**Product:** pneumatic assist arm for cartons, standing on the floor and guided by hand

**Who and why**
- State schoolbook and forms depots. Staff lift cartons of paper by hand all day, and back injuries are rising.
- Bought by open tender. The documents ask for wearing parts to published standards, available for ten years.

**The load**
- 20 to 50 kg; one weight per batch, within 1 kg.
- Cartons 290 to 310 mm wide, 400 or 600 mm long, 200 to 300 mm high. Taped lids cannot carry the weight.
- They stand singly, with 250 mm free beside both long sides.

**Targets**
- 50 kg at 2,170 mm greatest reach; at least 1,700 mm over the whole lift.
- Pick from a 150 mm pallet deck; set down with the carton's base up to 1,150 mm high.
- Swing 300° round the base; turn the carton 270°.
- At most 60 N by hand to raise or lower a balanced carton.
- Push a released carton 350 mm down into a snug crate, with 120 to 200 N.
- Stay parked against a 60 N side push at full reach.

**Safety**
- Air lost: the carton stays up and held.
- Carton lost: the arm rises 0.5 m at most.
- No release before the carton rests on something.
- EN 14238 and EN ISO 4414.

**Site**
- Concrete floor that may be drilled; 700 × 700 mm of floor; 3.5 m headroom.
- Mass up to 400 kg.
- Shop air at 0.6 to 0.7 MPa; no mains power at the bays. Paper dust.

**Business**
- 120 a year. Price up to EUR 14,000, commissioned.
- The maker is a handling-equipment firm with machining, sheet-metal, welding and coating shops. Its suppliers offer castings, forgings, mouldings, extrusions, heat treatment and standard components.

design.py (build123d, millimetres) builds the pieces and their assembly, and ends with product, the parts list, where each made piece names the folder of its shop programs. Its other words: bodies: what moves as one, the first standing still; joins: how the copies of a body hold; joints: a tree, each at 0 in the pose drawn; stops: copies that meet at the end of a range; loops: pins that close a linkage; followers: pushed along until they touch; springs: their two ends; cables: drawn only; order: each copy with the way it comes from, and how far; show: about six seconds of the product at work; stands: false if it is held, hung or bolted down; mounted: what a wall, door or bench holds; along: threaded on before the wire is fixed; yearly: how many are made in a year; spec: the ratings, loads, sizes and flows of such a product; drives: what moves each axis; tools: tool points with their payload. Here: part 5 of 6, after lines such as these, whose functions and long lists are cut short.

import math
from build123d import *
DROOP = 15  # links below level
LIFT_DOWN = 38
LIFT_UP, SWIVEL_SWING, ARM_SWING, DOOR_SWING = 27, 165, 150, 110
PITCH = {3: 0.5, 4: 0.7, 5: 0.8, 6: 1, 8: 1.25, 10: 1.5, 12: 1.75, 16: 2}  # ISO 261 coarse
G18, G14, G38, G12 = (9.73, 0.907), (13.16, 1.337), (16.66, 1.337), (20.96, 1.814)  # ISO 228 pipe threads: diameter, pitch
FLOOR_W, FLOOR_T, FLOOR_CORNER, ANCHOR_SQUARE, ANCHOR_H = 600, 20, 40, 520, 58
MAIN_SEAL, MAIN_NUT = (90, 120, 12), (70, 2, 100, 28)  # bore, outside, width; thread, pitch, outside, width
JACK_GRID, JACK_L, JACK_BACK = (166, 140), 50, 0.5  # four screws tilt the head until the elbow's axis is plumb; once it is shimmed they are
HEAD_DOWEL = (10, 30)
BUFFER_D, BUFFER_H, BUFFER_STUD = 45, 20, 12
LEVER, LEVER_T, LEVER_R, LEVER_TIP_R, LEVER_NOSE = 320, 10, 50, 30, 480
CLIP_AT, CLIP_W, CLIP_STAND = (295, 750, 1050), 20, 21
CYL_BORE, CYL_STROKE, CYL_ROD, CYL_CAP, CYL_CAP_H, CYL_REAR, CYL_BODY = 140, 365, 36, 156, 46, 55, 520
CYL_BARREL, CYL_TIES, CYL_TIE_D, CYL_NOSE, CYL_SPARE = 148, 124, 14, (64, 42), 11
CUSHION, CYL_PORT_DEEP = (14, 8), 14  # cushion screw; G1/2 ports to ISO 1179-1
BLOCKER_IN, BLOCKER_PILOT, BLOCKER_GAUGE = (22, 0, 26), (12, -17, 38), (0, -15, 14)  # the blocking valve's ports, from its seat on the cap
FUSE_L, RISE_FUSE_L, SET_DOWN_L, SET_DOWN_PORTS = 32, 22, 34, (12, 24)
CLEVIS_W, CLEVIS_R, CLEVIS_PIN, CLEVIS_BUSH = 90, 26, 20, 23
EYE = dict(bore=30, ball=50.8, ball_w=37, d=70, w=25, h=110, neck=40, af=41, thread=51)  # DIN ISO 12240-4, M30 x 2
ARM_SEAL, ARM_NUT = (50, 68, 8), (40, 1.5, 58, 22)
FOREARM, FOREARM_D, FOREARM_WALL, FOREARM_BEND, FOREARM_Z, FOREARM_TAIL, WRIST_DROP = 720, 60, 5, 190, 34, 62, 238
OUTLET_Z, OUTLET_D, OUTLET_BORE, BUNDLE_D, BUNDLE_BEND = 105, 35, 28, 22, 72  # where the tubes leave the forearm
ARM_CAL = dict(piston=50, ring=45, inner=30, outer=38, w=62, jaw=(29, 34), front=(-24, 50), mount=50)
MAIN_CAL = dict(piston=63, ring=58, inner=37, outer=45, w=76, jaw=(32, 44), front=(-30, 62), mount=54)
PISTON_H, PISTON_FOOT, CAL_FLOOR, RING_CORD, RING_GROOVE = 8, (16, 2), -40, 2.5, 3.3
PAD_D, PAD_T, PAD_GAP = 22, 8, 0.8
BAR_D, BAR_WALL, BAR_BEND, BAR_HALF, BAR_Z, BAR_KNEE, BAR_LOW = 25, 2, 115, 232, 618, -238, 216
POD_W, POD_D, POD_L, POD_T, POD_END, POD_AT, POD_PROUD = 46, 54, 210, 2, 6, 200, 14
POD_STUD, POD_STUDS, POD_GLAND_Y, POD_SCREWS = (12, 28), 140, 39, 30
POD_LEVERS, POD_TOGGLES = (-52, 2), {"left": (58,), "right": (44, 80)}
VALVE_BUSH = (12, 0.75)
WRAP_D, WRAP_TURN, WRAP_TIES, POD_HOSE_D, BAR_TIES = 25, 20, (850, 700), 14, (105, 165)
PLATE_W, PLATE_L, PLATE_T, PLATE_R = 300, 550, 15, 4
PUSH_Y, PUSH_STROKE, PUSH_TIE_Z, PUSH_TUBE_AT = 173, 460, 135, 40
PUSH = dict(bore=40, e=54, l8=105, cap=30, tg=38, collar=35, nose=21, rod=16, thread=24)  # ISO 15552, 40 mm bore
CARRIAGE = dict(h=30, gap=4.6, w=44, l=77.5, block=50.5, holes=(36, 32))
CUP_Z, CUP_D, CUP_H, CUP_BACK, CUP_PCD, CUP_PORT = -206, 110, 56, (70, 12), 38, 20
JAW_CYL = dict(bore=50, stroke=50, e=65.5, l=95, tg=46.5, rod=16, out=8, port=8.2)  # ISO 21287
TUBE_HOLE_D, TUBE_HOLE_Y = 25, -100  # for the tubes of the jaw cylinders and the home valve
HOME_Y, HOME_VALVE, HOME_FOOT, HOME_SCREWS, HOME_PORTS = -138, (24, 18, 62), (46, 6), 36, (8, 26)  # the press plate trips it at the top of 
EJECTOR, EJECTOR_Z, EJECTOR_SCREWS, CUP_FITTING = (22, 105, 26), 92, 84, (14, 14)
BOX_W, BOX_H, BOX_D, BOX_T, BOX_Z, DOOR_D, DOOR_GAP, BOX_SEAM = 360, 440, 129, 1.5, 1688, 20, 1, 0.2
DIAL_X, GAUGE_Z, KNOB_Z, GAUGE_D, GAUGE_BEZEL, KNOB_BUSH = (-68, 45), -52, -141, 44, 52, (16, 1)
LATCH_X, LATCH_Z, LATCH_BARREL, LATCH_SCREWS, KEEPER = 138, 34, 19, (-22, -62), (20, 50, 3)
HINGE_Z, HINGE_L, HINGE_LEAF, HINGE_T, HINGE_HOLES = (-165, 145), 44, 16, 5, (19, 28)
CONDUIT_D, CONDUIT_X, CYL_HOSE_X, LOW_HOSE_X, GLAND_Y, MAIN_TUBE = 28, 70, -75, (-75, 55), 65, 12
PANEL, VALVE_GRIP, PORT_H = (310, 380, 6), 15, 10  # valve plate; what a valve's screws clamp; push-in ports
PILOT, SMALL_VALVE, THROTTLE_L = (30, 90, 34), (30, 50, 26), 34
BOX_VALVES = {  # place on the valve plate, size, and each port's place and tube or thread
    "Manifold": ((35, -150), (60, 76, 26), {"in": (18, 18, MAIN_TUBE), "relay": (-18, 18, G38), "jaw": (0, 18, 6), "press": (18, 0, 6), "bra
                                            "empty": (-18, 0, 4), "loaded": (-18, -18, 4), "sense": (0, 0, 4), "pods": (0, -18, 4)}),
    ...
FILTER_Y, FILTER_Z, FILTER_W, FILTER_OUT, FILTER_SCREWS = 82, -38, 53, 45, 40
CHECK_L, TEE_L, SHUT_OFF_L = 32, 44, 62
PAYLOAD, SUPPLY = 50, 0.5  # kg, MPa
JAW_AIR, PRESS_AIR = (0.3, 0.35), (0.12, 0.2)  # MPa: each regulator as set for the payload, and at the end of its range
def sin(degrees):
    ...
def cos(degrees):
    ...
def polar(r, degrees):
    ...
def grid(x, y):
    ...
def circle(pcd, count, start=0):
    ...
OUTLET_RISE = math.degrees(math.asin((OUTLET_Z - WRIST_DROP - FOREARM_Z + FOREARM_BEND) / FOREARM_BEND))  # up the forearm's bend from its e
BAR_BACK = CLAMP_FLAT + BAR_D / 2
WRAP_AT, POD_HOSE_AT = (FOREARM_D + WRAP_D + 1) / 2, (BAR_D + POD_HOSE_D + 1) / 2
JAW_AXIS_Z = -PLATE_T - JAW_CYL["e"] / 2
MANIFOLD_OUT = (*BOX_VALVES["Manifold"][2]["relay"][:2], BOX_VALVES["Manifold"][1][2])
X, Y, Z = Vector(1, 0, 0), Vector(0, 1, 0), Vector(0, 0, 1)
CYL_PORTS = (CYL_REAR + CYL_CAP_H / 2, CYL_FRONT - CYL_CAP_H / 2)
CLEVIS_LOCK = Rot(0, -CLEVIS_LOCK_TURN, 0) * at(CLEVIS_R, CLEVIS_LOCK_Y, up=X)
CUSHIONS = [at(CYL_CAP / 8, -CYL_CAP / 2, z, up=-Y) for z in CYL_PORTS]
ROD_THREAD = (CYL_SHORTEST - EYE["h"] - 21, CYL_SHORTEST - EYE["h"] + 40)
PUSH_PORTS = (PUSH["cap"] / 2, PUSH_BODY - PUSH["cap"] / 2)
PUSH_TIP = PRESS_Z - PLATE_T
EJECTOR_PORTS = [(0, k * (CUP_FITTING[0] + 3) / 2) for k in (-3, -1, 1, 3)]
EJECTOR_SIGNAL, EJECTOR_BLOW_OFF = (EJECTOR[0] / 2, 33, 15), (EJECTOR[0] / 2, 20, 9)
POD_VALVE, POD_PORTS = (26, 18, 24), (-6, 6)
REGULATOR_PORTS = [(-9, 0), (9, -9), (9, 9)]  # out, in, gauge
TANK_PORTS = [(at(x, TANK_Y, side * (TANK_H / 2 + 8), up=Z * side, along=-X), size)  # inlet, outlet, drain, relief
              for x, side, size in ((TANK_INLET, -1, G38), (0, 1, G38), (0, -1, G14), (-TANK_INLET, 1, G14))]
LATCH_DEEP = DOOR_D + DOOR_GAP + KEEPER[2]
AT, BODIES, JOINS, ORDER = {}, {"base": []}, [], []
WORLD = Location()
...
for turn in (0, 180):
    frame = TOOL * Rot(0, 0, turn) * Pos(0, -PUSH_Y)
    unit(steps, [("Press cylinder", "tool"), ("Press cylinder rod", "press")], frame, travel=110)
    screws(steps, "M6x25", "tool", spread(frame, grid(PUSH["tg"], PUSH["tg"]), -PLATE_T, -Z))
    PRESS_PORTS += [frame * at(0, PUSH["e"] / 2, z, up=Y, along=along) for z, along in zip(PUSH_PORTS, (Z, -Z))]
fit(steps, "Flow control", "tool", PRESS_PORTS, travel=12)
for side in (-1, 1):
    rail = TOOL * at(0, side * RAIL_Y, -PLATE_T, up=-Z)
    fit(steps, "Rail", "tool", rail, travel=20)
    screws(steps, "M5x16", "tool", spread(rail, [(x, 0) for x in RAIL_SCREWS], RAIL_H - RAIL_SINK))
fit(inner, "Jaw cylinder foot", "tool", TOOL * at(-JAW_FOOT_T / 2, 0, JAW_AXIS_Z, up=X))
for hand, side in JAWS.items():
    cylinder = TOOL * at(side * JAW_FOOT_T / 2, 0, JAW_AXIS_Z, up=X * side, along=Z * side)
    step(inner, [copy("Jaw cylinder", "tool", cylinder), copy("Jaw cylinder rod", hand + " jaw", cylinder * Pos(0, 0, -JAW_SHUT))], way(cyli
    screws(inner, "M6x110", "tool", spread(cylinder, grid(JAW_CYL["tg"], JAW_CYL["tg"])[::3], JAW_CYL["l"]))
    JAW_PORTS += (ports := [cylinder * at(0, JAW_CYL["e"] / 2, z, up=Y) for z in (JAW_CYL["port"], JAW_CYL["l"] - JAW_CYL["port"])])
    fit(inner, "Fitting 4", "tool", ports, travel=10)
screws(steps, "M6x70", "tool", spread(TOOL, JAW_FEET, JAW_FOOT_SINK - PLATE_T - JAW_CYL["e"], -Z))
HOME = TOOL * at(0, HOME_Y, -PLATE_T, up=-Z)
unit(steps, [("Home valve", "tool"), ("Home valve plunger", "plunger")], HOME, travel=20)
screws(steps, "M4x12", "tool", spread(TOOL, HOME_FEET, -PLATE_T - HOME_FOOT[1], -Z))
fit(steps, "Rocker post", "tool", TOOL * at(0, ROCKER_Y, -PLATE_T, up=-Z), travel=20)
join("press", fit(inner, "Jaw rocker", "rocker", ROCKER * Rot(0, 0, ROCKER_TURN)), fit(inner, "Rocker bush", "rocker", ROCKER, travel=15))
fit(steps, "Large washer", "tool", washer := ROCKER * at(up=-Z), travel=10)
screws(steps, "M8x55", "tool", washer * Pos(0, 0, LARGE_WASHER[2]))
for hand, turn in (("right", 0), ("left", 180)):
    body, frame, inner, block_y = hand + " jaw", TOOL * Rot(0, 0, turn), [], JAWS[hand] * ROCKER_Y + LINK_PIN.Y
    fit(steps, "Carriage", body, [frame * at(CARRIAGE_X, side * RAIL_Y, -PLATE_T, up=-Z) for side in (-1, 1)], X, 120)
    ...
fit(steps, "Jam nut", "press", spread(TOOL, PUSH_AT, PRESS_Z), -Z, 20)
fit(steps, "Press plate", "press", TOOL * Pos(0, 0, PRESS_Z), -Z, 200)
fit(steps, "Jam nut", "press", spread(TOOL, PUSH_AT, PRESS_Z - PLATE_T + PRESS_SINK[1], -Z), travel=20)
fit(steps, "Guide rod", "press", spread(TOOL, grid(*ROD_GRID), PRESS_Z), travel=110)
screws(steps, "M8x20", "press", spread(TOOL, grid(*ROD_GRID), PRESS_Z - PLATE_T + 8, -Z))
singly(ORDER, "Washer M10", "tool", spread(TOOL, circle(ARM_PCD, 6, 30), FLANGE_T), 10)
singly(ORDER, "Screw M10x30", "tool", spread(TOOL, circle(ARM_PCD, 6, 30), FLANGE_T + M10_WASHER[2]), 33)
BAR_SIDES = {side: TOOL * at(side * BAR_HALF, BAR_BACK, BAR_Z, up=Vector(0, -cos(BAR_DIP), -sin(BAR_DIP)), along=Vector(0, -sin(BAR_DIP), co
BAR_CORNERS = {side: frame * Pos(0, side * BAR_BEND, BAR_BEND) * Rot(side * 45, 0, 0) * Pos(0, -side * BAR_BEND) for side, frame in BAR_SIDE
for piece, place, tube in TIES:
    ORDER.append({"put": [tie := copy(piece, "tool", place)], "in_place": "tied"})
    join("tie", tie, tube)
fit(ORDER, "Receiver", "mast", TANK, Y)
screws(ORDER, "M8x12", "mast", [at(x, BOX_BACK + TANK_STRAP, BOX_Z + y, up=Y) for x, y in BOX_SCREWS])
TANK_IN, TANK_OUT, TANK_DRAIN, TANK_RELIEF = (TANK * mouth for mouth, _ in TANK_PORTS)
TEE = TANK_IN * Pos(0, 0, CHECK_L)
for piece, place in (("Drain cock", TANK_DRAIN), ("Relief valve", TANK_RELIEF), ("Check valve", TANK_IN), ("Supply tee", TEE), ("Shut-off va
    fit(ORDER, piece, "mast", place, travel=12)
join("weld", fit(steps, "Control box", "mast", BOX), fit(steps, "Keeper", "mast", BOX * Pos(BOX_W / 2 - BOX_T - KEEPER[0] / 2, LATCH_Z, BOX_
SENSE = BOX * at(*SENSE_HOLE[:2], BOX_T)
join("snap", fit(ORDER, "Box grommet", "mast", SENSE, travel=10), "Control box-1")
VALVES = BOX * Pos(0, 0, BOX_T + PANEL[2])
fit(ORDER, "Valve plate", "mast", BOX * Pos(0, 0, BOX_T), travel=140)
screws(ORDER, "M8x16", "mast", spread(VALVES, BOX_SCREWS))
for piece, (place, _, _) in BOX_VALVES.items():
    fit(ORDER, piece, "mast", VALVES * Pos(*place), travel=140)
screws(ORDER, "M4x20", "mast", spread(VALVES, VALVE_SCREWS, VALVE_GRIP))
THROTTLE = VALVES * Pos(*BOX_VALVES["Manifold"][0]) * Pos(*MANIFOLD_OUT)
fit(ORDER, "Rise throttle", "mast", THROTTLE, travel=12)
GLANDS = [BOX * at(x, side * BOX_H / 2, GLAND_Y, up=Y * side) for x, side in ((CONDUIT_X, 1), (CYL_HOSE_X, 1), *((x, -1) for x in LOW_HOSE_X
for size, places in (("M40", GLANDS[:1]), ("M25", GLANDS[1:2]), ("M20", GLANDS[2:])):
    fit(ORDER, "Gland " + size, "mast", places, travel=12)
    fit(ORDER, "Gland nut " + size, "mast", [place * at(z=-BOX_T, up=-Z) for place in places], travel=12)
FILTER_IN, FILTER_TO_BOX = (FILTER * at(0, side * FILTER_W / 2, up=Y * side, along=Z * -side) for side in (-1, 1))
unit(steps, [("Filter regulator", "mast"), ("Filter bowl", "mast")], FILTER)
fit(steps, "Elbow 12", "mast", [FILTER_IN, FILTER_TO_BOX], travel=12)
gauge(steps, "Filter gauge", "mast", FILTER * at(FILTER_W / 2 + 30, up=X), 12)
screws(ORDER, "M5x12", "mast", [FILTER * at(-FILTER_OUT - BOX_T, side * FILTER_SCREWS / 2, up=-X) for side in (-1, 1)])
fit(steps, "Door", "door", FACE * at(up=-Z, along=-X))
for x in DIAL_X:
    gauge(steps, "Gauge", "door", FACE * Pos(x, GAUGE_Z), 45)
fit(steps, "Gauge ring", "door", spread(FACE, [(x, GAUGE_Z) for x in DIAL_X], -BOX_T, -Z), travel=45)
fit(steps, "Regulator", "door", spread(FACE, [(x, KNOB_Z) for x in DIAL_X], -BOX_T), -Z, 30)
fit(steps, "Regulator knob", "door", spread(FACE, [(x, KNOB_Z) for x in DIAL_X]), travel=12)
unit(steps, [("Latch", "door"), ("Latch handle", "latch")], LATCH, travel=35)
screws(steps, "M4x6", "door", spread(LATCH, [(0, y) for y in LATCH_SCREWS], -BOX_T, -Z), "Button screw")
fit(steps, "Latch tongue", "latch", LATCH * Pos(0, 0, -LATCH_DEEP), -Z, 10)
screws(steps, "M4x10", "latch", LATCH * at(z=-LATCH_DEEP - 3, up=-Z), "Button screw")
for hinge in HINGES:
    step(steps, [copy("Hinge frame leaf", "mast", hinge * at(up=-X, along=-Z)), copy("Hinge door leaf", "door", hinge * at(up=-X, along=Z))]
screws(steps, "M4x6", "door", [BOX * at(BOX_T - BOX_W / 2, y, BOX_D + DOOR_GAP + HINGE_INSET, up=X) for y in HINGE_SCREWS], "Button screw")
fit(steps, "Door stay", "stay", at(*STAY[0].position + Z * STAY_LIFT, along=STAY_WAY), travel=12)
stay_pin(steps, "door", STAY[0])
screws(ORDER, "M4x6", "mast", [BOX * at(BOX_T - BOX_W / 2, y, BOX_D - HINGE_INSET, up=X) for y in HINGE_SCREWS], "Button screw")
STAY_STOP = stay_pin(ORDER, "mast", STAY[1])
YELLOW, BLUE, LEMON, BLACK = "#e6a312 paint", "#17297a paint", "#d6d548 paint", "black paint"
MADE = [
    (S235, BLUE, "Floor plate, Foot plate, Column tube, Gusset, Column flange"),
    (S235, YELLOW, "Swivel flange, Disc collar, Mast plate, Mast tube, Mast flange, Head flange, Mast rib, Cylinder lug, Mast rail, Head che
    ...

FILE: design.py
def thread(male, size, start, end):
    d, pitch = size if isinstance(size, tuple) else (size, PITCH[size])
    return {"male": male, "d": d, "pitch": pitch, "from": list(start), "to": list(end)}


def stud(size, low, high=0):
    return [thread(True, size, (0, 0, high), (0, 0, low))]


def socket(size, low, high):
    return [thread(False, size, (0, 0, low), (0, 0, high))]


def bought(name, material, finish, grams, threads=None, **more):
    return {"bought": name, "material": material, "finish": finish, "grams": grams, **({"threads": threads} if threads else {}), **more}


STEEL, RACE, BLACK_PLASTIC = "steel", "bearing steel 100Cr6", "black plastic"
LIFT_CYLINDER = f"tie-rod air cylinder {CYL_BORE} x {CYL_STROKE}, low friction, cushioned at both ends, with rear clevis, 7190 N pull at 5 bar"
PRESS_CYLINDER = "ISO 15552 air cylinder 40 x 460 with extended rod, 628 N at 5 bar"
JAW_CYLINDER = "ISO 21287 short-stroke air cylinder, 50 mm bore, 50 mm stroke, 881 N pull at 5 bar"
PIVOT_RACE = "double-row ball bearing 4206-2RS, 30 x 62 x 20, 20.8 kN static"
RAIL_SET = "profile rail size 20, 380 long, with two carriages, 17.8 kN"
CUP = "bellows suction cup 110 mm, 1.5 folds, silicone on an aluminium back, G1/8"
ROD_END, HINGE, DOOR_LATCH = "piston rod eye SI30 with M30 x 2 socket and 30 mm ball, 88 kN", "die-cast cabinet hinge 44 mm, tapped M4", "quarter-turn cabinet latch with lever handle"
GAUGE, SMALL_GAUGE, FILTER_UNIT = "panel pressure gauge 40, 0 to 10 bar", "back-entry pressure gauge, 0 to 10 bar, G1/8", "filter-regulator G3/8, 10 bar, 2000 l/min, with backflow valve and bracket"
LIMIT_VALVE = "3/2 plunger limit valve, normally closed, spring return, 4 mm tube"

BOUGHT = {
    **{name: {"bought": "ISO4762 " + name.split()[-1], "finish": "blackened steel"} for name in AT if name.startswith("Screw")},
    **{name: {"bought": "ISO7380 " + name.split()[-1]} for name in AT if name.startswith("Button screw")},
    "Nut M12": {"bought": "ISO4032 M12", "finish": "blackened steel"}, "Nut M16": {"bought": "ISO4032 M16"}, "Washer M16": {"bought": "ISO7089 M16"}, "Jam nut": {"bought": "ISO4035 M12x1.25"},
    "Nut M10": {"bought": "ISO4032 M10", "finish": "blackened steel"}, "Nut M6": {"bought": "ISO4032 M6"}, "Bright screw M8x20": {"bought": "ISO4762 M8x20", "finish": "zinc steel"},
    "Set screw": {"bought": "ISO4026 M6x16"}, "Level screw": {"bought": f"ISO4026 M16x{FLOOR_T}"}, "Jack screw": {"bought": f"ISO4026 M10x{JACK_L}", "finish": "blackened steel"},
    **{name: {"bought": f"ORING {cal['ring']}x{RING_CORD}", "material": "rubber NBR"} for name, cal in (("O-ring", ARM_CAL), ("Main O-ring", MAIN_CAL))},
    "Head dowel": bought("hardened dowel pin ISO 8734, {} m6 x {}".format(*HEAD_DOWEL), RACE, "ground steel", 18),
    "Large washer": bought("hardened clamping washer DIN 6340, M8", STEEL, "blackened steel", 11), "Washer M10": {"bought": "ISO7089 M10"}, "Washer M12": {"bought": "ISO7089 M12", "finish": "blackened steel"},
    "Tip shim": bought("shim ring DIN 988, 36 x 45, from a set of 0.1 to 2 mm", STEEL, "steel", 4),
    "Shoulder screw": bought("shoulder screw ISO 7379, 8 x 10, M6", STEEL, "blackened steel", 11, stud(6, -11)),
    "Rocker bush": bought("wrapped bush 14 x 16 x 10, PTFE lined", "bronze", "bronze", 4), "Link bush": bought("wrapped bush 8 x 10 x 10, PTFE lined", "bronze", "bronze", 2),
    "Brake pad": bought(f"moulded brake lining {PAD_D} x {PAD_T}, asbestos-free, friction 0.45 on steel", "moulded friction lining", "brown plastic", 6),
    "Stop sleeve": bought("hollow polyurethane buffer 40 x 20 x 36, 92 Shore A", "TPU", "black rubber", 41),
    "Anchor stud": bought("chemical anchor stud M16", STEEL, "zinc steel", 90, stud(16, 0, ANCHOR_H)),
    "Rod nut": bought("piston rod nut M30 x 2", STEEL, "zinc steel", 130, socket((30, 2), 0, 15)),
    "Main ring nut": bought("precision ring nut M70 x 2, 100 x 28, locked by axial screws", STEEL, "steel", 790, socket(MAIN_NUT[:2], 0, MAIN_NUT[3])),
    "Arm ring nut": bought("precision ring nut M40 x 1.5, 58 x 22, locked by axial screws", STEEL, "steel", 220, socket(ARM_NUT[:2], 0, ARM_NUT[3])),
    "Slot nut": bought("T-slot nut for profile, slot 8, M6", STEEL, "zinc steel", 14, socket(6, -6.4, 1.2)),
    "Clevis pin": bought("clevis pin ISO 2341 B, 20 x 100, hardened", STEEL, "zinc steel", 260),
    "Split pin": bought("opened split pin ISO1234 5 x 32, in 20 mm pin, zinc-plated steel", "mild steel", "zinc steel", 5.7, set=True),  # it goes in straight, and its legs are then bent open
    "Clevis bush": bought("wrapped bush 20 x 23 x 25, PTFE lined", "bronze", "bronze", 20),
    "Main bearing cup": bought("taper roller bearing 30214, 70 x 125 x 26.25", RACE, "ground steel", 412), "Main bearing cone": bought("taper roller bearing 30214, 70 x 125 x 26.25", RACE, "ground steel", 838),
    "Arm bearing cup": bought("taper roller bearing 32008, 40 x 68 x 19", RACE, "ground steel", 89), "Arm bearing cone": bought("taper roller bearing 32008, 40 x 68 x 19", RACE, "ground steel", 181),
    "Pivot bearing outer": bought(PIVOT_RACE, RACE, "ground steel", 185), "Pivot bearing inner": bought(PIVOT_RACE, RACE, "ground steel", 80),
    "Main seal": bought("rotary shaft seal 90 x 120 x 12, type A, nbr", "rubber NBR", "black rubber", 76), "Arm seal": bought("rotary shaft seal 50 x 68 x 8, type A, nbr", "rubber NBR", "black rubber", 20),
    "Grease nipple": bought("cone-head lubricating nipple M6 x 1", STEEL, "zinc steel", 3, stud(6, -5.5)),
    "Angle nipple": bought("cone-head lubricating nipple M6 x 1, 90 degrees", STEEL, "zinc steel", 8, stud(6, -5.5)),
    "Buffer": bought("polyurethane buffer 45 x 20, 92 Shore A, with one M8 stud, 30 kN", "TPU", "black rubber", 65, stud(8, -BUFFER_STUD)),
    "Ball bush": bought("flanged linear bearing LMF20UU, 882 N", RACE, "ground steel", 180),
    "Rail": bought(RAIL_SET, RACE, "ground steel", 840),
    "Carriage": bought(RAIL_SET, RACE, "#1d2b24 paint", 300, [thread(False, 5, (x, y, CARRIAGE["h"]), (x, y, CARRIAGE["h"] - 6)) for x, y in grid(*CARRIAGE["holes"])]),
    "Profile cap": bought("end cap for profile 40 x 40", "PA6", "#a9adb3 plastic", 7),
    **{f"Lift cylinder {part}": bought(LIFT_CYLINDER, "aluminium", BLACK, grams, [thread(False, G12, (CYL_CAP / 2, 0, z), (CYL_CAP / 2 - CYL_PORT_DEEP, 0, z)), thread(False, (10, 1), listed(cushion.position), listed(point(cushion, z=-CUSHION[1]))),
                                                                                             *[thread(False, (CYL_TIE_D, 1.5), (x, y, z), (x, y, z + side * CYL_CAP_H / 2)) for x, y in grid(CYL_TIES, CYL_TIES)],
                                                                                             *[thread(False, 6, listed(CLEVIS_LOCK.position), listed(point(CLEVIS_LOCK, z=CLEVIS_PIN / 2 - CLEVIS_R)))] * (part == "foot")])
       for part, grams, z, side, cushion in zip(("foot", "head"), (4300, 3100), CYL_PORTS, (1, -1), CUSHIONS)},
    "Cushion screw": bought(LIFT_CYLINDER, STEEL, "zinc steel", 9, stud((10, 1), -CUSHION[1])),
    "Lift cylinder barrel": bought(LIFT_CYLINDER, "aluminium", "#cfcdb4 anodised aluminium", 2100), "Lift cylinder tie": bought(LIFT_CYLINDER, STEEL, "zinc steel", 570, [thread(True, (CYL_TIE_D, 1.5), (0, 0, z), (0, 0, z + side * 30)) for z, side in zip(CYL_PORTS, (1, -1))]),
    "Lift cylinder rod": bought(LIFT_CYLINDER, "chromed steel C45", "chrome", 6000, stud((30, 2), *ROD_THREAD)),
    "Rod eye": bought(ROD_END, STEEL, "zinc steel", 852, socket((30, 2), -EYE["h"], EYE["thread"] - EYE["h"])), "Rod eye ball": bought(ROD_END, RACE, "chrome", 278),
    "Press cylinder": bought(PRESS_CYLINDER, "aluminium", "anodised aluminium", 1600, [*[thread(False, 6, (x, y, 0), (x, y, 16)) for x, y in grid(PUSH["tg"], PUSH["tg"])],
                                                                                       *[thread(False, G14, (0, PUSH["e"] / 2, z), (0, PUSH["e"] / 2 - 10, z)) for z in PUSH_PORTS]]),
    "Press cylinder rod": bought(PRESS_CYLINDER, "chromed steel C45", "chrome", 1020, stud((12, 1.25), PUSH_TIP, PUSH_TIP + PUSH["thread"])),
    "Jaw cylinder": bought(JAW_CYLINDER, "aluminium", "aluminium", 695, [thread(False, G18, (0, JAW_CYL["e"] / 2, z), (0, JAW_CYL["e"] / 2 - 7, z)) for z in (JAW_CYL["port"], JAW_CYL["l"] - JAW_CYL["port"])]),
    "Jaw cylinder rod": bought(JAW_CYLINDER, "stainless steel", "stainless steel", 133, socket(10, JAW_CYL["l"] + JAW_CYL["out"] - 16, JAW_CYL["l"] + JAW_CYL["out"])),
    **{f"Fitting {tube}": bought(f"push-in pneumatic fitting G1/8, {tube} mm tube, straight", "brass", "nickel", 14, stud(G18, -6)) for tube in (4, 8)},
    "Elbow 12": bought("push-in elbow G3/8, 12 mm tube", "brass", "nickel", 55, stud(G38, -7)),
    "Flow control": bought("one-way flow control elbow G1/4, 6 mm tube, meter-out", "PBT", "#2a55b8 plastic", 30, stud(G14, -7)),
    "Supply tee": bought("push-in run tee G3/8, 12 mm tube with a 4 mm branch", "brass", "nickel", 60, stud(G38, -9)),
    "Check valve": bought("in-line check valve G3/8, male and female", "brass", "nickel", 65, [*stud(G38, -9), *socket(G38, CHECK_L - 11, CHECK_L)]),
    "Shut-off valve": bought("lockable 3/2 hand slide valve G3/8, 12 mm tube, exhausting", "brass", "nickel", 130, stud(G38, -9)),
    "Relief valve": bought("safety relief valve G1/4, 8 bar", "brass", "brass", 50, stud(G14, -8)),
    "Speed fuse": bought("in-line air fuse G3/8, 12 mm tube, shuts at 600 l/min of outflow", "brass", "nickel", 60, stud(G38, -9)),
    "Rise fuse": bought("in-line air fuse G1/2, male and female, self-resetting, shuts at 115 l/min of outflow", "brass", "brass", 70, [*stud(G12, -10), *socket(G12, RISE_FUSE_L - 12, RISE_FUSE_L)]),
    "Rise throttle": bought("needle valve G3/8, 12 mm tube, with lock nut", "brass", "nickel", 65, stud(G38, -9)),
    "Set-down valve": bought("adjustable pressure-sensing valve G1/8, diaphragm type, normally open, 4 mm tube", "aluminium", "nickel", 45, stud(G18, -6)),
    "Cup fitting": bought("push-in pneumatic fitting G1/8, 8 mm tube, straight, hexagon socket", "PBT", "#e4e4de plastic", 8, stud(G18, -6)),
    "Home valve": bought(LIMIT_VALVE, "aluminium", "aluminium", 75), "Home valve plunger": bought(LIMIT_VALVE, "stainless steel", "stainless steel", 7),
    "Drain cock": bought("drain cock G1/4", "brass", "brass", 25, stud(G14, -7)),
    **{f"Gland M{d}": bought(f"conduit gland M{d} x 1.5", "PA6", BLACK_PLASTIC, d, stud((d, 1.5), -8)) for d in (20, 25, 40)},
    **{f"Gland nut M{d}": bought(f"hex lock nut M{d} x 1.5", "PA6", BLACK_PLASTIC, d // 6, socket((d, 1.5), 0, h)) for d, h in ((20, 5), (25, 5), (40, 6))},
    "Blocking valve": bought("pilot-operated blocking valve G1/2, G3/8 inlet, with bleed button and a G1/8 gauge port on the cylinder side", "aluminium", "nickel", 130,
                             [*stud(G12, -10), thread(False, G38, BLOCKER_IN, listed(Vector(BLOCKER_IN) - 10 * X)), thread(False, G18, BLOCKER_GAUGE, listed(Vector(BLOCKER_GAUGE) + 7 * Y))]),
    "Silencer": bought("sintered silencer G1/2", "bronze", "brass", 55, stud(G12, -10)),
    "Cup back": bought(CUP, "aluminium", "aluminium", 115, [*[thread(False, 5, (x, y, 0), (x, y, 9)) for x, y in circle(CUP_PCD, 4, 45)], *socket(G18, 0, CUP_BACK[1])]),
    "Suction cup": bought(CUP, "silicone", "#d9d6c2 rubber", 110),
    "Ejector": bought("air-saving vacuum ejector with non-return valve, blow-off with manual override, four outlets and a pneumatic vacuum switch, -85 kPa", "aluminium", "#0f8496 paint", 170,
                      [thread(False, G18, (x, y, EJECTOR[2]), (x, y, EJECTOR[2] - 7)) for x, y in EJECTOR_PORTS]),
    "Manifold": bought("push-in distributor block, one inlet and eight outlets, one of them G3/8", "aluminium", "aluminium", 260, [thread(False, G38, MANIFOLD_OUT, listed(Vector(MANIFOLD_OUT) - 11 * Z))]),
    "Relay valve": bought("air-piloted relay regulator 1/2 inch, relieving", "aluminium", "grey paint", 650),
    "Lowering valve": bought("one-way flow control 1/2 inch with an air-piloted by-pass", "aluminium", "aluminium", 290),
    "Selector valve": bought("3/2 air-piloted selector valve, spring return", "aluminium", "aluminium", 170), "Brake valve": bought("3/2 air-piloted valve, normally open, two outlets", "aluminium", "aluminium", 170),
    "Brake reservoir": bought("air reservoir 0.15 litres with inlet check valve", "aluminium", "aluminium", 180),
    "Jaw valve": bought("5/2 double-piloted valve, with a pilot check in one outlet", "aluminium", "aluminium", 220), "Press valve": bought("3/2 air-piloted valve, normally closed, spring return", "aluminium", "aluminium", 170),
    "Jaw regulator": bought("air regulator 0.3 to 3.5 bar, with backflow valve, built-in gauge and locking knob", "aluminium", "grey paint", 180),
    "Press regulator": bought("air regulator 0.2 to 2 bar, with inlet check valve, two outlets, built-in gauge and locking knob", "aluminium", "grey paint", 190),
    **{f"{circuit} bleed": bought(f"residual-pressure release valve with push button, in line, {tube} mm tube", "PBT", "#c0281e plastic", 45) for circuit, tube in (("Jaw", 4), ("Press", 6), ("Brake", 6))},
    "Delay valve": bought("5/2 pneumatic on-delay valve, 0.2 to 3 s, self-piloted", "aluminium", "aluminium", 110),
    "Sensing valve": bought("adjustable pressure-sensing valve, normally closed", "aluminium", "aluminium", 80),
    "Logic valve": bought("pneumatic OR element on its sub-base", "aluminium", "aluminium", 70), "Interlock valve": bought("pneumatic AND element on its sub-base", "aluminium", "aluminium", 70),
    "Pod valve": bought("3/2 panel valve with M12 bush", "brass", "nickel", 60, stud(VALVE_BUSH, 0, POD_T + 6)),
    "Lever head": bought("lever operator for panel valve", "zinc", "chrome", 22, socket(VALVE_BUSH, 0, 6.5)), "Toggle head": bought("toggle operator for panel valve", "brass", "chrome", 12, socket(VALVE_BUSH, 0, 6.5)),
    "Press toggle": bought("spring-return toggle operator for panel valve, hold to run", "brass", "chrome", 12, socket(VALVE_BUSH, 0, 6.5)),
    "Gauge": bought(GAUGE, STEEL, BLACK, 70, stud((GAUGE_D, 1), -12)), "Gauge dial": bought(GAUGE, "aluminium", "white paint", 2), "Gauge pointer": bought(GAUGE, "aluminium", BLACK, 0.2),
    "Gauge ring": bought("panel ring M44 x 1", "PA6", BLACK_PLASTIC, 5, socket((GAUGE_D, 1), 0, 6)),
    "Filter gauge": bought(SMALL_GAUGE, STEEL, BLACK, 70, stud(G18, -38, -30)), "Filter gauge dial": bought(SMALL_GAUGE, "aluminium", "white paint", 2), "Filter gauge pointer": bought(SMALL_GAUGE, "aluminium", BLACK, 0.2),
    "Regulator": bought("precision air regulator, 0.05 to 8 bar, panel mount", "aluminium", "aluminium", 140, stud(KNOB_BUSH, 0, BOX_T + 6)),
    "Regulator knob": bought("regulator knob with panel nut", "acetal (POM)", "#a5a49a plastic", 10, socket(KNOB_BUSH, 0, 6.5)),
    "Filter regulator": bought(FILTER_UNIT, "aluminium", "#e4e4de paint", 420, [*[thread(False, 5, (-FILTER_OUT, s * FILTER_SCREWS / 2, 0), (12 - FILTER_OUT, s * FILTER_SCREWS / 2, 0)) for s in (-1, 1)],
                                                                               *[thread(False, G38, (0, s * FILTER_W / 2, 0), (0, s * (FILTER_W / 2 - 10), 0)) for s in (-1, 1)], thread(False, G18, (FILTER_W / 2, 0, 0), (FILTER_W / 2 - 9, 0, 0)), *socket((46, 2), -42, -32)]),
    "Filter bowl": bought(FILTER_UNIT, "PC", "clear", 45, stud((46, 2), -42, -32)),
    "Receiver": bought("air receiver 5 litres, 10 bar, with straps", STEEL, YELLOW, 3900, [thread(False, size, listed(mouth.position), listed(point(mouth, z=-16))) for mouth, size in TANK_PORTS]),
    "Large tie": bought("nylon cable tie, 4.8 wide, 300 long", "PA6", "white plastic", 2, flexible=True), "Small tie": bought("nylon cable tie, 4.8 wide, 200 long", "PA6", "white plastic", 1, flexible=True),
    "Cylinder tie": bought("nylon cable tie, 4.8 wide, 250 long", "PA6", "white plastic", 2, flexible=True),
    "Tube grommet": bought(f"plug grommet for 60 x 5 tube and {CONDUIT_D} mm conduit", "rubber EPDM", "black rubber", 30),
    "Outlet grommet": bought(f"open grommet for a {OUTLET_D} mm hole, {OUTLET_BORE} mm bore", "rubber EPDM", "black rubber", 6), "Box grommet": bought("open grommet for an 8 mm hole, 5 mm bore", "rubber EPDM", "black rubber", 0.5),
    "Conduit clip": bought(f"conduit clip {CONDUIT_D} mm", "PA6", BLACK_PLASTIC, 10),
    **{f"Hinge {leaf} leaf": bought(HINGE, "zinc", "chrome", 24, [thread(False, 4, (HINGE_HOLES[0] / 2, s * HINGE_HOLES[1] / 2, 0), (HINGE_HOLES[0] / 2, s * HINGE_HOLES[1] / 2, HINGE_T)) for s in (-1, 1)]) for leaf in ("frame", "door")},
    "Latch": bought(DOOR_LATCH, "zinc", "chrome", 95, [thread(False, 4, (0, y, 0), (0, y, 5)) for y in LATCH_SCREWS]),
    "Latch handle": bought(DOOR_LATCH, "zinc", "chrome", 55, socket(4, -LATCH_DEEP - 2.8, 9 - LATCH_DEEP)), "Latch tongue": bought("tongue for cabinet latch, 35 mm", STEEL, "zinc steel", 16),
}


def via(body, frame, *points):
    """Points that a hose passes."""
    return [(body, point(frame, *p), None) for p in points]


def along(body, frame, direction, *points):
    """Points that a hose passes in a given direction."""
    return [(body, point(frame, *p), way(frame, direction).normalized()) for p in points]


def hose(d, finish, *runs):
    stations, through = [station for run in runs for station in run], []
    for k, (body, here, direction) in enumerate(stations):
        if direction is None:
            before, after = here - stations[k - 1][1], stations[k + 1][1] - here
            direction = (before / before.length ** 2 + after / after.length ** 2).normalized()
        through.append([body, listed(here), listed(direction)])
    return {"d": d, "finish": finish, "through": through}


def port(valve, name, direction):
    (x, y), size, ports = BOX_VALVES[valve]
    return along("mast", VALVES, direction, (x + ports[name][0], y + ports[name][1], size[2] + PORT_H))

# Air, and no electrics: one supply of 0.6 to 0.7 MPa, 420 l/min while lifting; the main line is G3/8 and 12 mm.
# Supply > tee > check valve > receiver, with drain and relief valve > lockable shut-off valve > filter-regulator, 0.5 MPa > manifold.
# Lock-out: the shut-off valve vents the manifold and all that is open to it. Four circuits keep their air on purpose, and each has a button: the blocking
#   valve's lets the lift down to its buffer; behind the door, the press bleed lets the plate down on its flow controls, the jaw bleed frees the clamp,
#   and the brake bleed empties the reservoir and frees the swivels. The ejector's override breaks the vacuum, and the drain cock empties the receiver.
# Lift: manifold > rise throttle > relay valve > lowering valve > hose > speed fuse > blocking valve > rod side. Cap side > rise fuse > silencer.
#   The door's two regulators are set to 0.29 MPa (empty) and 0.43 MPa (50 kg); the selector valve sends one of them to the relay's pilot.
#   The rise throttle feeds the arm for 0.5 m/s empty and 0.25 m/s with 50 kg; it lies ahead of the relay, so it adds no hand force below these.
#   If a load tears off, the rise fuse shuts above 0.5 m/s, and the air trapped under the piston stops the arm within about 0.3 m.
#   The lowering valve lets air out freely only while the logic valve pilots it: "loaded" is selected, or the jaws are open. With the jaws
#   shut and "loaded" lost, by a leak or by the toggle, it throttles, and the carton sinks at 0.15 m/s. The speed fuse shuts if the hose fails.
#   The sensing valve reads the supply at the tee, ahead of all losses, and holds the blocking valve open above 0.45 MPa.
# Grip: both upper levers and the home valve, in series, set the jaw valve. It feeds the ejector, and closes the jaws through its pilot check,
#   the jaw regulator and the jaw bleed; the 4 mm tubes hold them to 50 mm/s. The regulator is set for the carton, as the loaded pressure is: from
#   0.1 MPa (176 N a jaw) for 17 kg to 0.3 MPa (529 N) for 50 kg packed solid. The cups carry; if the air fails, the checked clamp alone holds by friction.
#   The cups span 231 to 331 mm and take cartons 290 to 320 wide: the vacuum folds the bellows, within their stroke, before the pistons end.
#   As drawn the brackets stand for cartons 530 or more long; for 400 x 300 they slide along their profiles to 140 each side.
# Load: nothing stands between the cups and the ejector's vacuum switch, which passes at -40 kPa, and so only while all four cups seal on a carton.
#   It feeds the right pod's lower toggle, which pilots the selector valve. No carton, no loaded pressure.
# Release: both lower levers, in series, reset the jaw valve through the set-down valve. This is screwed into the cylinder's side of the blocking valve,
#   and passes only below 0.30 MPa in the cylinder itself, 0.01 MPa over the empty setting, when the carton stands on something.
#   If one of its tubes fails, nothing is released.
#   The delay valve blows the cups off, by a tube of its own, for the first second after the jaw valve opens; then it shuts that line and enables the press plate.
# Press plate: the press regulator, 0.12 MPa behind a check valve, stands on the rod sides at all times, and lifts the plate with 143 N over its weight.
#   While the right pod's upper, spring-return toggle is held and the interlock valve is enabled, the press valve puts the same air on the cap sides:
#   the plate goes down with 158 N, weight included, which a hand on the handlebar holds. Flow controls set 150 mm/s; the jaws wait for the home valve.
# Brakes: the left pod's toggle holds the brake valve shut. With the toggle off, or without air, the checked reservoir applies all three calipers.
# The conduit carries ten 4 mm and three 6 mm tubes, the left pod's sleeve six of 4 mm, the right pod's eight, and each brake's sleeve one; in the forearm they lie bare.
WHITE_TUBE, BLUE_TUBE, CONDUIT = "#dcdcd2 plastic", "#1f45c4 plastic", "black rubber"
BRAKE_PORTS = {joint: brake["port"] for joint, brake in BRAKES.items()}
WRAP, ON_BAR = Vector(*polar(WRAP_AT, WRAP_TURN)), BAR_Z + POD_HOSE_AT
WRAP_END = Vector(WRAP.X + 8, WRAP.Y + 3, 540)


def from_wrap(x, y):
    """A tube leaves the spiral wrap and runs down the drop tube."""
    return along("tool", TOOL, -Z, WRAP_END + Vector(x, y), (WRAP_END.X + x, WRAP_END.Y + y, 300))


def pod_hose(hand, side, *start):
    return hose(POD_HOSE_D, CONDUIT, *start, along("tool", TOOL, X * side, (side * BAR_TIES[0], BAR_BACK, ON_BAR), (side * (BAR_HALF - BAR_BEND), BAR_BACK, ON_BAR)),
                along("tool", BAR_CORNERS[side], Z, (POD_HOSE_AT, 0, 0)), along("tool", BAR_SIDES[side], Z, (POD_HOSE_AT, 0, BAR_BEND), (POD_HOSE_AT, 0, BAR_TIES[1] + 5)), via("tool", TOOL, (side * 203, -195, 583)),
                along("tool", PODS[hand], -Y, (0, POD_L / 2 + 25, POD_GLAND_Y), (0, POD_L / 2 - POD_END, POD_GLAND_Y)))


def cup_hose(outlet, cup, *points):
    return hose(8, BLUE_TUBE, along("tool", EJECT, Z, (*EJECTOR_PORTS[outlet], EJECTOR[2] + CUP_FITTING[1])), via("tool", TOOL, *points[:-2]), via(CUP_PORTS[cup][0], TOOL, *points[-2:]), along(*CUP_PORTS[cup], -Z, (0, 0, 20)))


def press_hoses(side, ports, high, low):
    return [hose(6, BLUE_TUBE, high, along("tool", TOOL, Z, (0, side * (PUSH_Y - PUSH_TUBE_AT), PUSH_TIE_Z - 5)), along("tool", ports[1], -X, (120, 0, 13), (22, 0, 13))), hose(6, BLUE_TUBE, low, along("tool", ports[0], -X, (22, 0, 13)))]


def jaw_hose(k, mouth):
    """Round the back of the drop tube and through the upper plate."""
    u, v = grid(-7, 7)[k]
    side, far = 1 if k < 2 else -1, k % 2
    return hose(4, BLUE_TUBE, from_wrap(u - 1, 6 + v / 1.5)[k // 2:], via("tool", TOOL, (-12 - u, 48 + v, 222 + 4 * k), (-56 - u, -10, 164 + 4 * k), (-22 + u, -78 - v, 104 + 4 * k)),
                along("tool", TOOL, -Z, (u, TUBE_HOLE_Y - v, 4), (u, TUBE_HOLE_Y - v, -PLATE_T)), along("tool", TOOL, X * side, *[(side * 45, TUBE_HOLE_Y - v, JAW_AXIS_Z)] * far), along("tool", mouth, -Z, (0, 0, 20)))


def home_hose(side):
    """Beside the jaws' tubes, to a port of the home valve."""
    x = side * HOME_PORTS[0] / 2
    return hose(4, BLUE_TUBE, from_wrap(x - 1, 14), via("tool", TOOL, (-10, 84 - x, 256 + x), (-44 + x, -10, 190 + x), (-32 + x, -86, 130)),
                along("tool", TOOL, -Z, (x, TUBE_HOLE_Y - 8.5, 4), (x, TUBE_HOLE_Y - 8.5, -PLATE_T - 5)), along("tool", HOME, Y, (x, -HOME_VALVE[1] / 2, HOME_PORTS[1])))


def pod_tubes(hand):
    """From the gland to both ports of each valve."""
    ports, floor = [(x, y) for y in POD_LEVERS + POD_TOGGLES[hand] for x in POD_PORTS], POD_T + POD_VALVE[2]
    return [hose(4, BLUE_TUBE, along("tool", PODS[hand], -Y, (u, POD_L / 2 - POD_END, POD_GLAND_Y + v), *[(x * (2.5 - k // 2 % 2), y + 16, floor + 16 + k // 4 * 4)] * (y < POD_L / 4)), along("tool", PODS[hand], -Z, (x, y, floor)))
            for k, ((x, y), (u, v)) in enumerate(zip(ports, circle(POD_HOSE_D - 5, len(ports), 90 - 180 / len(ports))[::-1]))]


def regulator_port(k, which, direction):
    return along("door", FACE, direction, (DIAL_X[k] + REGULATOR_PORTS[which][0], KNOB_Z + REGULATOR_PORTS[which][1], -BOX_T - 46))


def jumper(start, end, height):
    """A tube that arches from one valve's port to another's."""
    (_, a, _), (_, b, _) = port(*start, Z) + port(*end, -Z)
    middle = (BOX.inverse() * Pos((a + b) / 2)).position
    return hose(BOX_VALVES[start[0]][2][start[1]][2], BLUE_TUBE, port(*start, Z), via("mast", BOX, (middle.X, middle.Y, height)), port(*end, -Z))


def to_conduit(k, valve, name):
    (x, y), _, ports = BOX_VALVES[valve]
    return hose(ports[name][2], BLUE_TUBE, port(valve, name, Z), along("mast", BOX, Y, (x + ports[name][0], y + ports[name][1] + 40, 72 + 2 * k)), along("mast", GLANDS[0], Z, (*IN_CONDUIT[k], -20)))


IN_CONDUIT = circle(7, 3) + circle(18, 10)
CONDUIT_PORTS = [("Press bleed", "out"), ("Jaw valve", "ejector"), ("Press valve", "down"), ("Delay valve", "early"), ("Interlock valve", "in"), ("Jaw valve", "open"), ("Manifold", "pods"),
                 ("Jaw valve", "grip"), ("Brake valve", "pilot"), ("Brake valve", "arm"), ("Jaw bleed", "out"), ("Logic valve", "loaded")]  # the last place is the release levers'
JUMPERS = [(("Manifold", "brake"), ("Brake reservoir", "in"), 102), (("Brake reservoir", "out"), ("Brake bleed", "in"), 106), (("Brake bleed", "out"), ("Brake valve", "in"), 78),
           (("Manifold", "jaw"), ("Jaw valve", "in"), 72), (("Jaw valve", "close"), ("Jaw regulator", "in"), 104), (("Jaw regulator", "out"), ("Jaw bleed", "in"), 68),
           (("Manifold", "press"), ("Press regulator", "in"), 74), (("Press regulator", "out"), ("Press valve", "in"), 118), (("Press regulator", "up"), ("Press bleed", "in"), 90),
           (("Manifold", "sense"), ("Sensing valve", "in"), 60), (("Selector valve", "out"), ("Relay valve", "pilot"), 120), (("Relay valve", "out"), ("Lowering valve", "in"), 114),
           (("Logic valve", "through"), ("Selector valve", "pilot"), 82), (("Jaw valve", "opened"), ("Logic valve", "opened"), 70), (("Logic valve", "out"), ("Lowering valve", "pilot"), 64),
           (("Logic valve", "pass"), ("Delay valve", "in"), 112), (("Delay valve", "late"), ("Interlock valve", "enable"), 60), (("Interlock valve", "out"), ("Press valve", "pilot"), 98)]
BOX_TUBES = [  # those to the door loop round its hinge side
    *[hose(4, BLUE_TUBE, port("Manifold", name, Z), along("mast", BOX, -X, (-20, -165 - 8 * k, 60), (-120, -180 - 8 * k, 30)), along("mast", BOX, Z, (-155, -180 - 8 * k, 55)), along("door", BOX, X, (-110, -180 - 8 * k, 76)), regulator_port(k, 1, Z))
      for k, name in enumerate(("empty", "loaded"))],
    *[hose(4, BLUE_TUBE, regulator_port(k, 0, -Z), along("door", BOX, -X, (-125, -150 - 8 * k, 78)), along("mast", BOX, Y, (-160 - 7 * k, -115, 84)), port("Selector valve", name, -Z)) for k, name in enumerate(("empty", "loaded"))],
    *[hose(4, BLUE_TUBE, regulator_port(k, 2, -Z), along("door", FACE, Y, (x + 6, (KNOB_Z + GAUGE_Z) / 2, -70)), along("door", FACE, Z, (x, GAUGE_Z, -38))) for k, x in enumerate(DIAL_X)],
    hose(MAIN_TUBE, BLUE_TUBE, along("mast", THROTTLE, Z, (0, 0, THROTTLE_L)), via("mast", BOX, (0, -92, 116), (-35, -6, 122)), port("Relay valve", "in", -Z)),
    *[jumper(*ends) for ends in JUMPERS],
    *[to_conduit(k, *end) for k, end in enumerate(CONDUIT_PORTS)],
    hose(4, BLUE_TUBE, port("Brake valve", "swivel", Z), along("mast", BOX, -Y, (-55, -112, 72)), along("mast", GLANDS[2], Z, (0, 0, -20))),
]
LIFT_HOSE = [(-35, -145, 2035), (65, -130, 2115), (205, -100, 2160), (345, -55, 2140)]

BUNDLE_ASIDE = FOREARM_D / 2 - FOREARM_WALL - BUNDLE_D / 2  # the tubes cross to the far wall, so that they can turn out on a radius of three diameters
BUNDLE_TURN = math.degrees(math.acos(1 - (BUNDLE_ASIDE + FOREARM_D / 2 - FOREARM_WALL / 2) / BUNDLE_BEND))
BUNDLE_WAY = [(OUTLET_RISE + math.degrees(BUNDLE_BEND * sin(BUNDLE_TURN) / FOREARM_BEND) + more, -BUNDLE_ASIDE) for more in (20, 0)]
OUT_OF_FOREARM = along("forearm", OUTLET, (0, cos(BUNDLE_TURN), sin(BUNDLE_TURN)), (0, 0, -FOREARM_WALL / 2))


def to_cylinder(aside, out=0):
    """The way from the box to the blocking valve; the signal tubes run behind the hose, further in or out on its arch."""
    *fixed, last = [Vector(x, y + aside, z) + Vector(*polar(out, lean)).rotate(Axis.X, 90) for (x, y, z), lean in zip(LIFT_HOSE, (150, 120, 95, 55))]
    return via("mast", WORLD, *fixed) + via("cylinder", WORLD, last)


def signal_tube(k, start, end):
    """One of the three that leave the box beside the lift hose."""
    u, v = polar(6.4, 130 - 40 * k)
    return hose(4, BLUE_TUBE, start, along("mast", GLANDS[1], Z, (u, v, -10), (u, v, 25)), to_cylinder(v + 2.5, -u), end)


HOSES = [
    *BOX_TUBES, *pod_tubes("left"), *pod_tubes("right"),
    hose(MAIN_TUBE, WHITE_TUBE, along("base", WORLD, Y, (0, -760, 6), (0, -560, 6)), via("base", WORLD, (30, -390, 115), (40, -300, 220), (5, -210, 325), (-60, -110, 440), (-110, -25, 600), (-118, 40, 770), (-110, 106, 990), (-68, 155, 1245)),
         along("mast", TEE, -Z, (0, 0, TEE_L))),
    hose(4, WHITE_TUBE, along("mast", TEE, X, (20, 0, TEE_L / 3)), via("mast", WORLD, (-110, 105, 1474)), along("mast", SENSE, Z, (0, 0, -40), (0, 0, 5)), along("mast", BOX, Y, (-140, -150, 50), (-135, 100, 60)),
         via("mast", BOX, (-70, 150, 70)), port("Sensing valve", "sense", -Z)),
    hose(MAIN_TUBE, WHITE_TUBE, along("mast", TANK_OUT, Z, (0, 0, SHUT_OFF_L)), via("mast", WORLD, (45, 148, 2028), (140, 90, 2055), (175, -10, 2045), (215, -125, 1960)), along("mast", FILTER_IN, -X, (120, 0, 19), (28, 0, 19))),
    hose(MAIN_TUBE, BLUE_TUBE, along("mast", FILTER_TO_BOX, X, (28, 0, 19), (130, 0, 19)), via("mast", WORLD, (200, -135, 1410), (130, -148, 1355)), along("mast", GLANDS[3], -Z, (0, 0, 25), (0, 0, -8)),
         along("mast", BOX, Y, (54, -169, 78)), port("Manifold", "in", -Z)),
    hose(MAIN_TUBE, BLUE_TUBE, port("Lowering valve", "out", Z), along("mast", BOX, Y, (-66, 126, 85)), along("mast", GLANDS[1], Z, (0, -2.4, -10), (0, -2.4, 25)), to_cylinder(0), along("cylinder", FUSE, -Z, (0, 0, FUSE_L))),
    signal_tube(0, port("Sensing valve", "out", Z) + via("mast", BOX, (-75, 170, 60)), along("cylinder", BLOCKER, -X, (38, -15, 38), BLOCKER_PILOT)),
    signal_tube(1, along("mast", GLANDS[0], -Z, (*IN_CONDUIT[-1], -20)) + along("mast", BOX, -X, (8, 132, 88)), along("cylinder", SET_DOWN, -X, *[(x, 0, SET_DOWN_PORTS[0]) for x in (32, 16)])),
    signal_tube(2, port("Jaw valve", "release", Z) + via("mast", BOX, (24, -4, 78), (-45, 158, 82)), along("cylinder", SET_DOWN, -X, *[(x, 0, SET_DOWN_PORTS[1]) for x in (116, 16)])),
    hose(10, CONDUIT, along("mast", GLANDS[2], Z, (0, 0, -20), (0, 0, 25)), via("mast", WORLD, (-40, -160, 1375), (45, -165, 1310), (145, -130, 1262), (222, -80, 1255), (241, -28, 1276)), along("mast", BRAKE_PORTS["swivel"], -Z, (0, 0, 0))),
    hose(CONDUIT_D, CONDUIT, along("mast", GLANDS[0], Z, (0, 0, -20), (0, 0, 25)), via("mast", WORLD, (100, -140, 2040), (165, -130, 2165), (185, -115, 2315), (140, -100, 2410), (35, -90, 2435)), via("upper", WORLD, (-100, -80, 2390)),
         *[along("upper", clip, -X, (CLIP_W, 0, CLIP_STAND), (-CLIP_W, 0, CLIP_STAND)) for clip in CLIPS], via("upper", WORLD, (-1125, -85, 2040)), via("elbow", WORLD, (-1175, -125, 1940), (-1275, -140, 1915), (-1320, -125, 2010), (-1272, -95, 2106), (-1240, 20, 2142)),
         via("forearm", WORLD, (-1268, 140, 2172), (-1365, 195, 2166)), along("forearm", FORE, X, (-FOREARM_TAIL - 45, 0, FOREARM_Z), (0, 0, FOREARM_Z))),
    hose(10, CONDUIT, along("elbow", BRAKE_PORTS["elbow"], Z, (0, 0, 0)), via("elbow", WORLD, (-1605, -15, 2000), (-1575, -45, 1870), (-1485, -75, 1815), (-1380, -110, 1825)), along("elbow", WORLD, (1, -0.2, 0.35), (-1262, -142, 1893))),
    hose(BUNDLE_D, BLUE_TUBE, along("forearm", FORE, X, (0, 0, FOREARM_Z), (FOREARM - FOREARM_BEND, 0, FOREARM_Z)), *[along("forearm", FOREARM_KNEE * Rot(0, -rise, 0), -Z, (FOREARM_BEND, y, 0)) for rise, y in BUNDLE_WAY], OUT_OF_FOREARM),
    hose(WRAP_D, CONDUIT, OUT_OF_FOREARM, via("forearm", TOOL, (158, 90, 1160)), via("tool", TOOL, (180, 96, 1090), (162, 86, 1012), (105, 52, 950)),
         along("tool", TOOL, -Z, *[WRAP + Z * z for z in WRAP_TIES], (WRAP.X + 18, WRAP.Y + 5, BAR_Z + 5), WRAP_END)),
    hose(10, CONDUIT, along("tool", BRAKE_PORTS["wrist"], Z, (0, 0, 0)), via("tool", TOOL, (-28, -232, 932), (-40, -203, 843), (-25, -142, 786), (12, -72, 772)), along("tool", TOOL, (0, 0.3, 1), (46, -2, 822))),
    pod_hose("left", -1, along("tool", TOOL, -Z, (24, 30, 750)), via("tool", TOOL, (0, 48, 674))),
    pod_hose("right", 1, along("tool", TOOL, -Z, (44, 31, 700))),
    hose(6, BLUE_TUBE, from_wrap(2, -5), along("tool", EJECT, -Y, (0, EJECTOR[1] / 2 + 12, EJECTOR[2] / 2))),
    hose(4, BLUE_TUBE, from_wrap(7, 6), via("tool", TOOL, (50, 32, 160)), along("tool", EJECT, -X, EJECTOR_SIGNAL)),
    hose(4, BLUE_TUBE, from_wrap(11, 3), via("tool", TOOL, (58, 44, 160)), along("tool", EJECT, -X, EJECTOR_BLOW_OFF)),
    cup_hose(2, 0, (130, -22, 92), (205, -55, 35), (268, -105, -55), (300, -175, -150)),
    cup_hose(3, 1, (135, 45, 112), (210, 170, 35), (268, 255, -70), (296, 235, -160)),
    cup_hose(0, 3, (92, -38, 66), (45, -82, 60), (-50, -85, 50), (-150, -115, 32), (-240, -185, -15), (-296, -205, -130)),
    cup_hose(1, 2, (96, 42, 80), (45, 80, 68), (-50, 85, 52), (-150, 115, 32), (-240, 185, -15), (-296, 205, -130)),
    *press_hoses(-1, PRESS_PORTS[:2], from_wrap(-4, -5) + via("tool", TOOL, (36, -35, 170), (14, -108, 82)), along("tool", TOOL, -Z, (WRAP_END.X + 7, WRAP_END.Y, 300)) + via("tool", TOOL, (58, -32, 190), (42, -105, 130), (18, -128, 88))),
    *press_hoses(1, PRESS_PORTS[2:], along("tool", TOOL, -Z, (WRAP_END.X - 4, WRAP_END.Y - 5, 300)) + via("tool", TOOL, (30, 42, 170), (12, 108, 82)), from_wrap(7, 0) + via("tool", TOOL, (48, 55, 180), (40, 112, 128), (18, 128, 88))),
    *[jaw_hose(k, mouth) for k, mouth in enumerate(JAW_PORTS)], home_hose(-1), home_hose(1),
]


def hinge(name, base, moves, frame, axis, **more):
    return {"name": name, "type": "hinge", "on": base, "moves": moves, "at": listed(frame.position), "axis": listed(axis), **more}


def slide(name, base, moves, frame, axis, low, high, **more):
    return {"name": name, "type": "slide", "on": base, "moves": moves, "at": listed(frame.position), "axis": listed(axis), "range": [low, high], **more}


def area(d, rod=0):
    return math.pi / 4 * (d * d - rod * rod)


LIFT_RANGE = [DROOP - LIFT_DOWN, DROOP + LIFT_UP]
LIFT_TORQUE = area(CYL_BORE, CYL_ROD) * SUPPLY * LEVER / 1000  # N m with the links level; away from level, it and the load's moment fall together
JAW_FORCE, PRESS_FORCE = ([round(2 * area(c["bore"], c["rod"]) * p) for p in air] for c, air in ((JAW_CYL, JAW_AIR), (PUSH, PRESS_AIR)))  # N, both cylinders pulling: rated and peak
JAW_GRIP = -22  # where the jaws stand on a carton 300 wide, with the bellows folded

product = {
    "name": "Pneumatic assist manipulator arm",
    "yearly": 120,
    "pieces": {**{name: {"folder": name.lower().replace(" ", "_"), "material": material, "finish": finish} for material, finish, names in MADE for name in names.split(", ")}, **BOUGHT},

    "bodies": BODIES,
    "joins": JOINS,  # the pivot bearings' "glue" is retaining compound
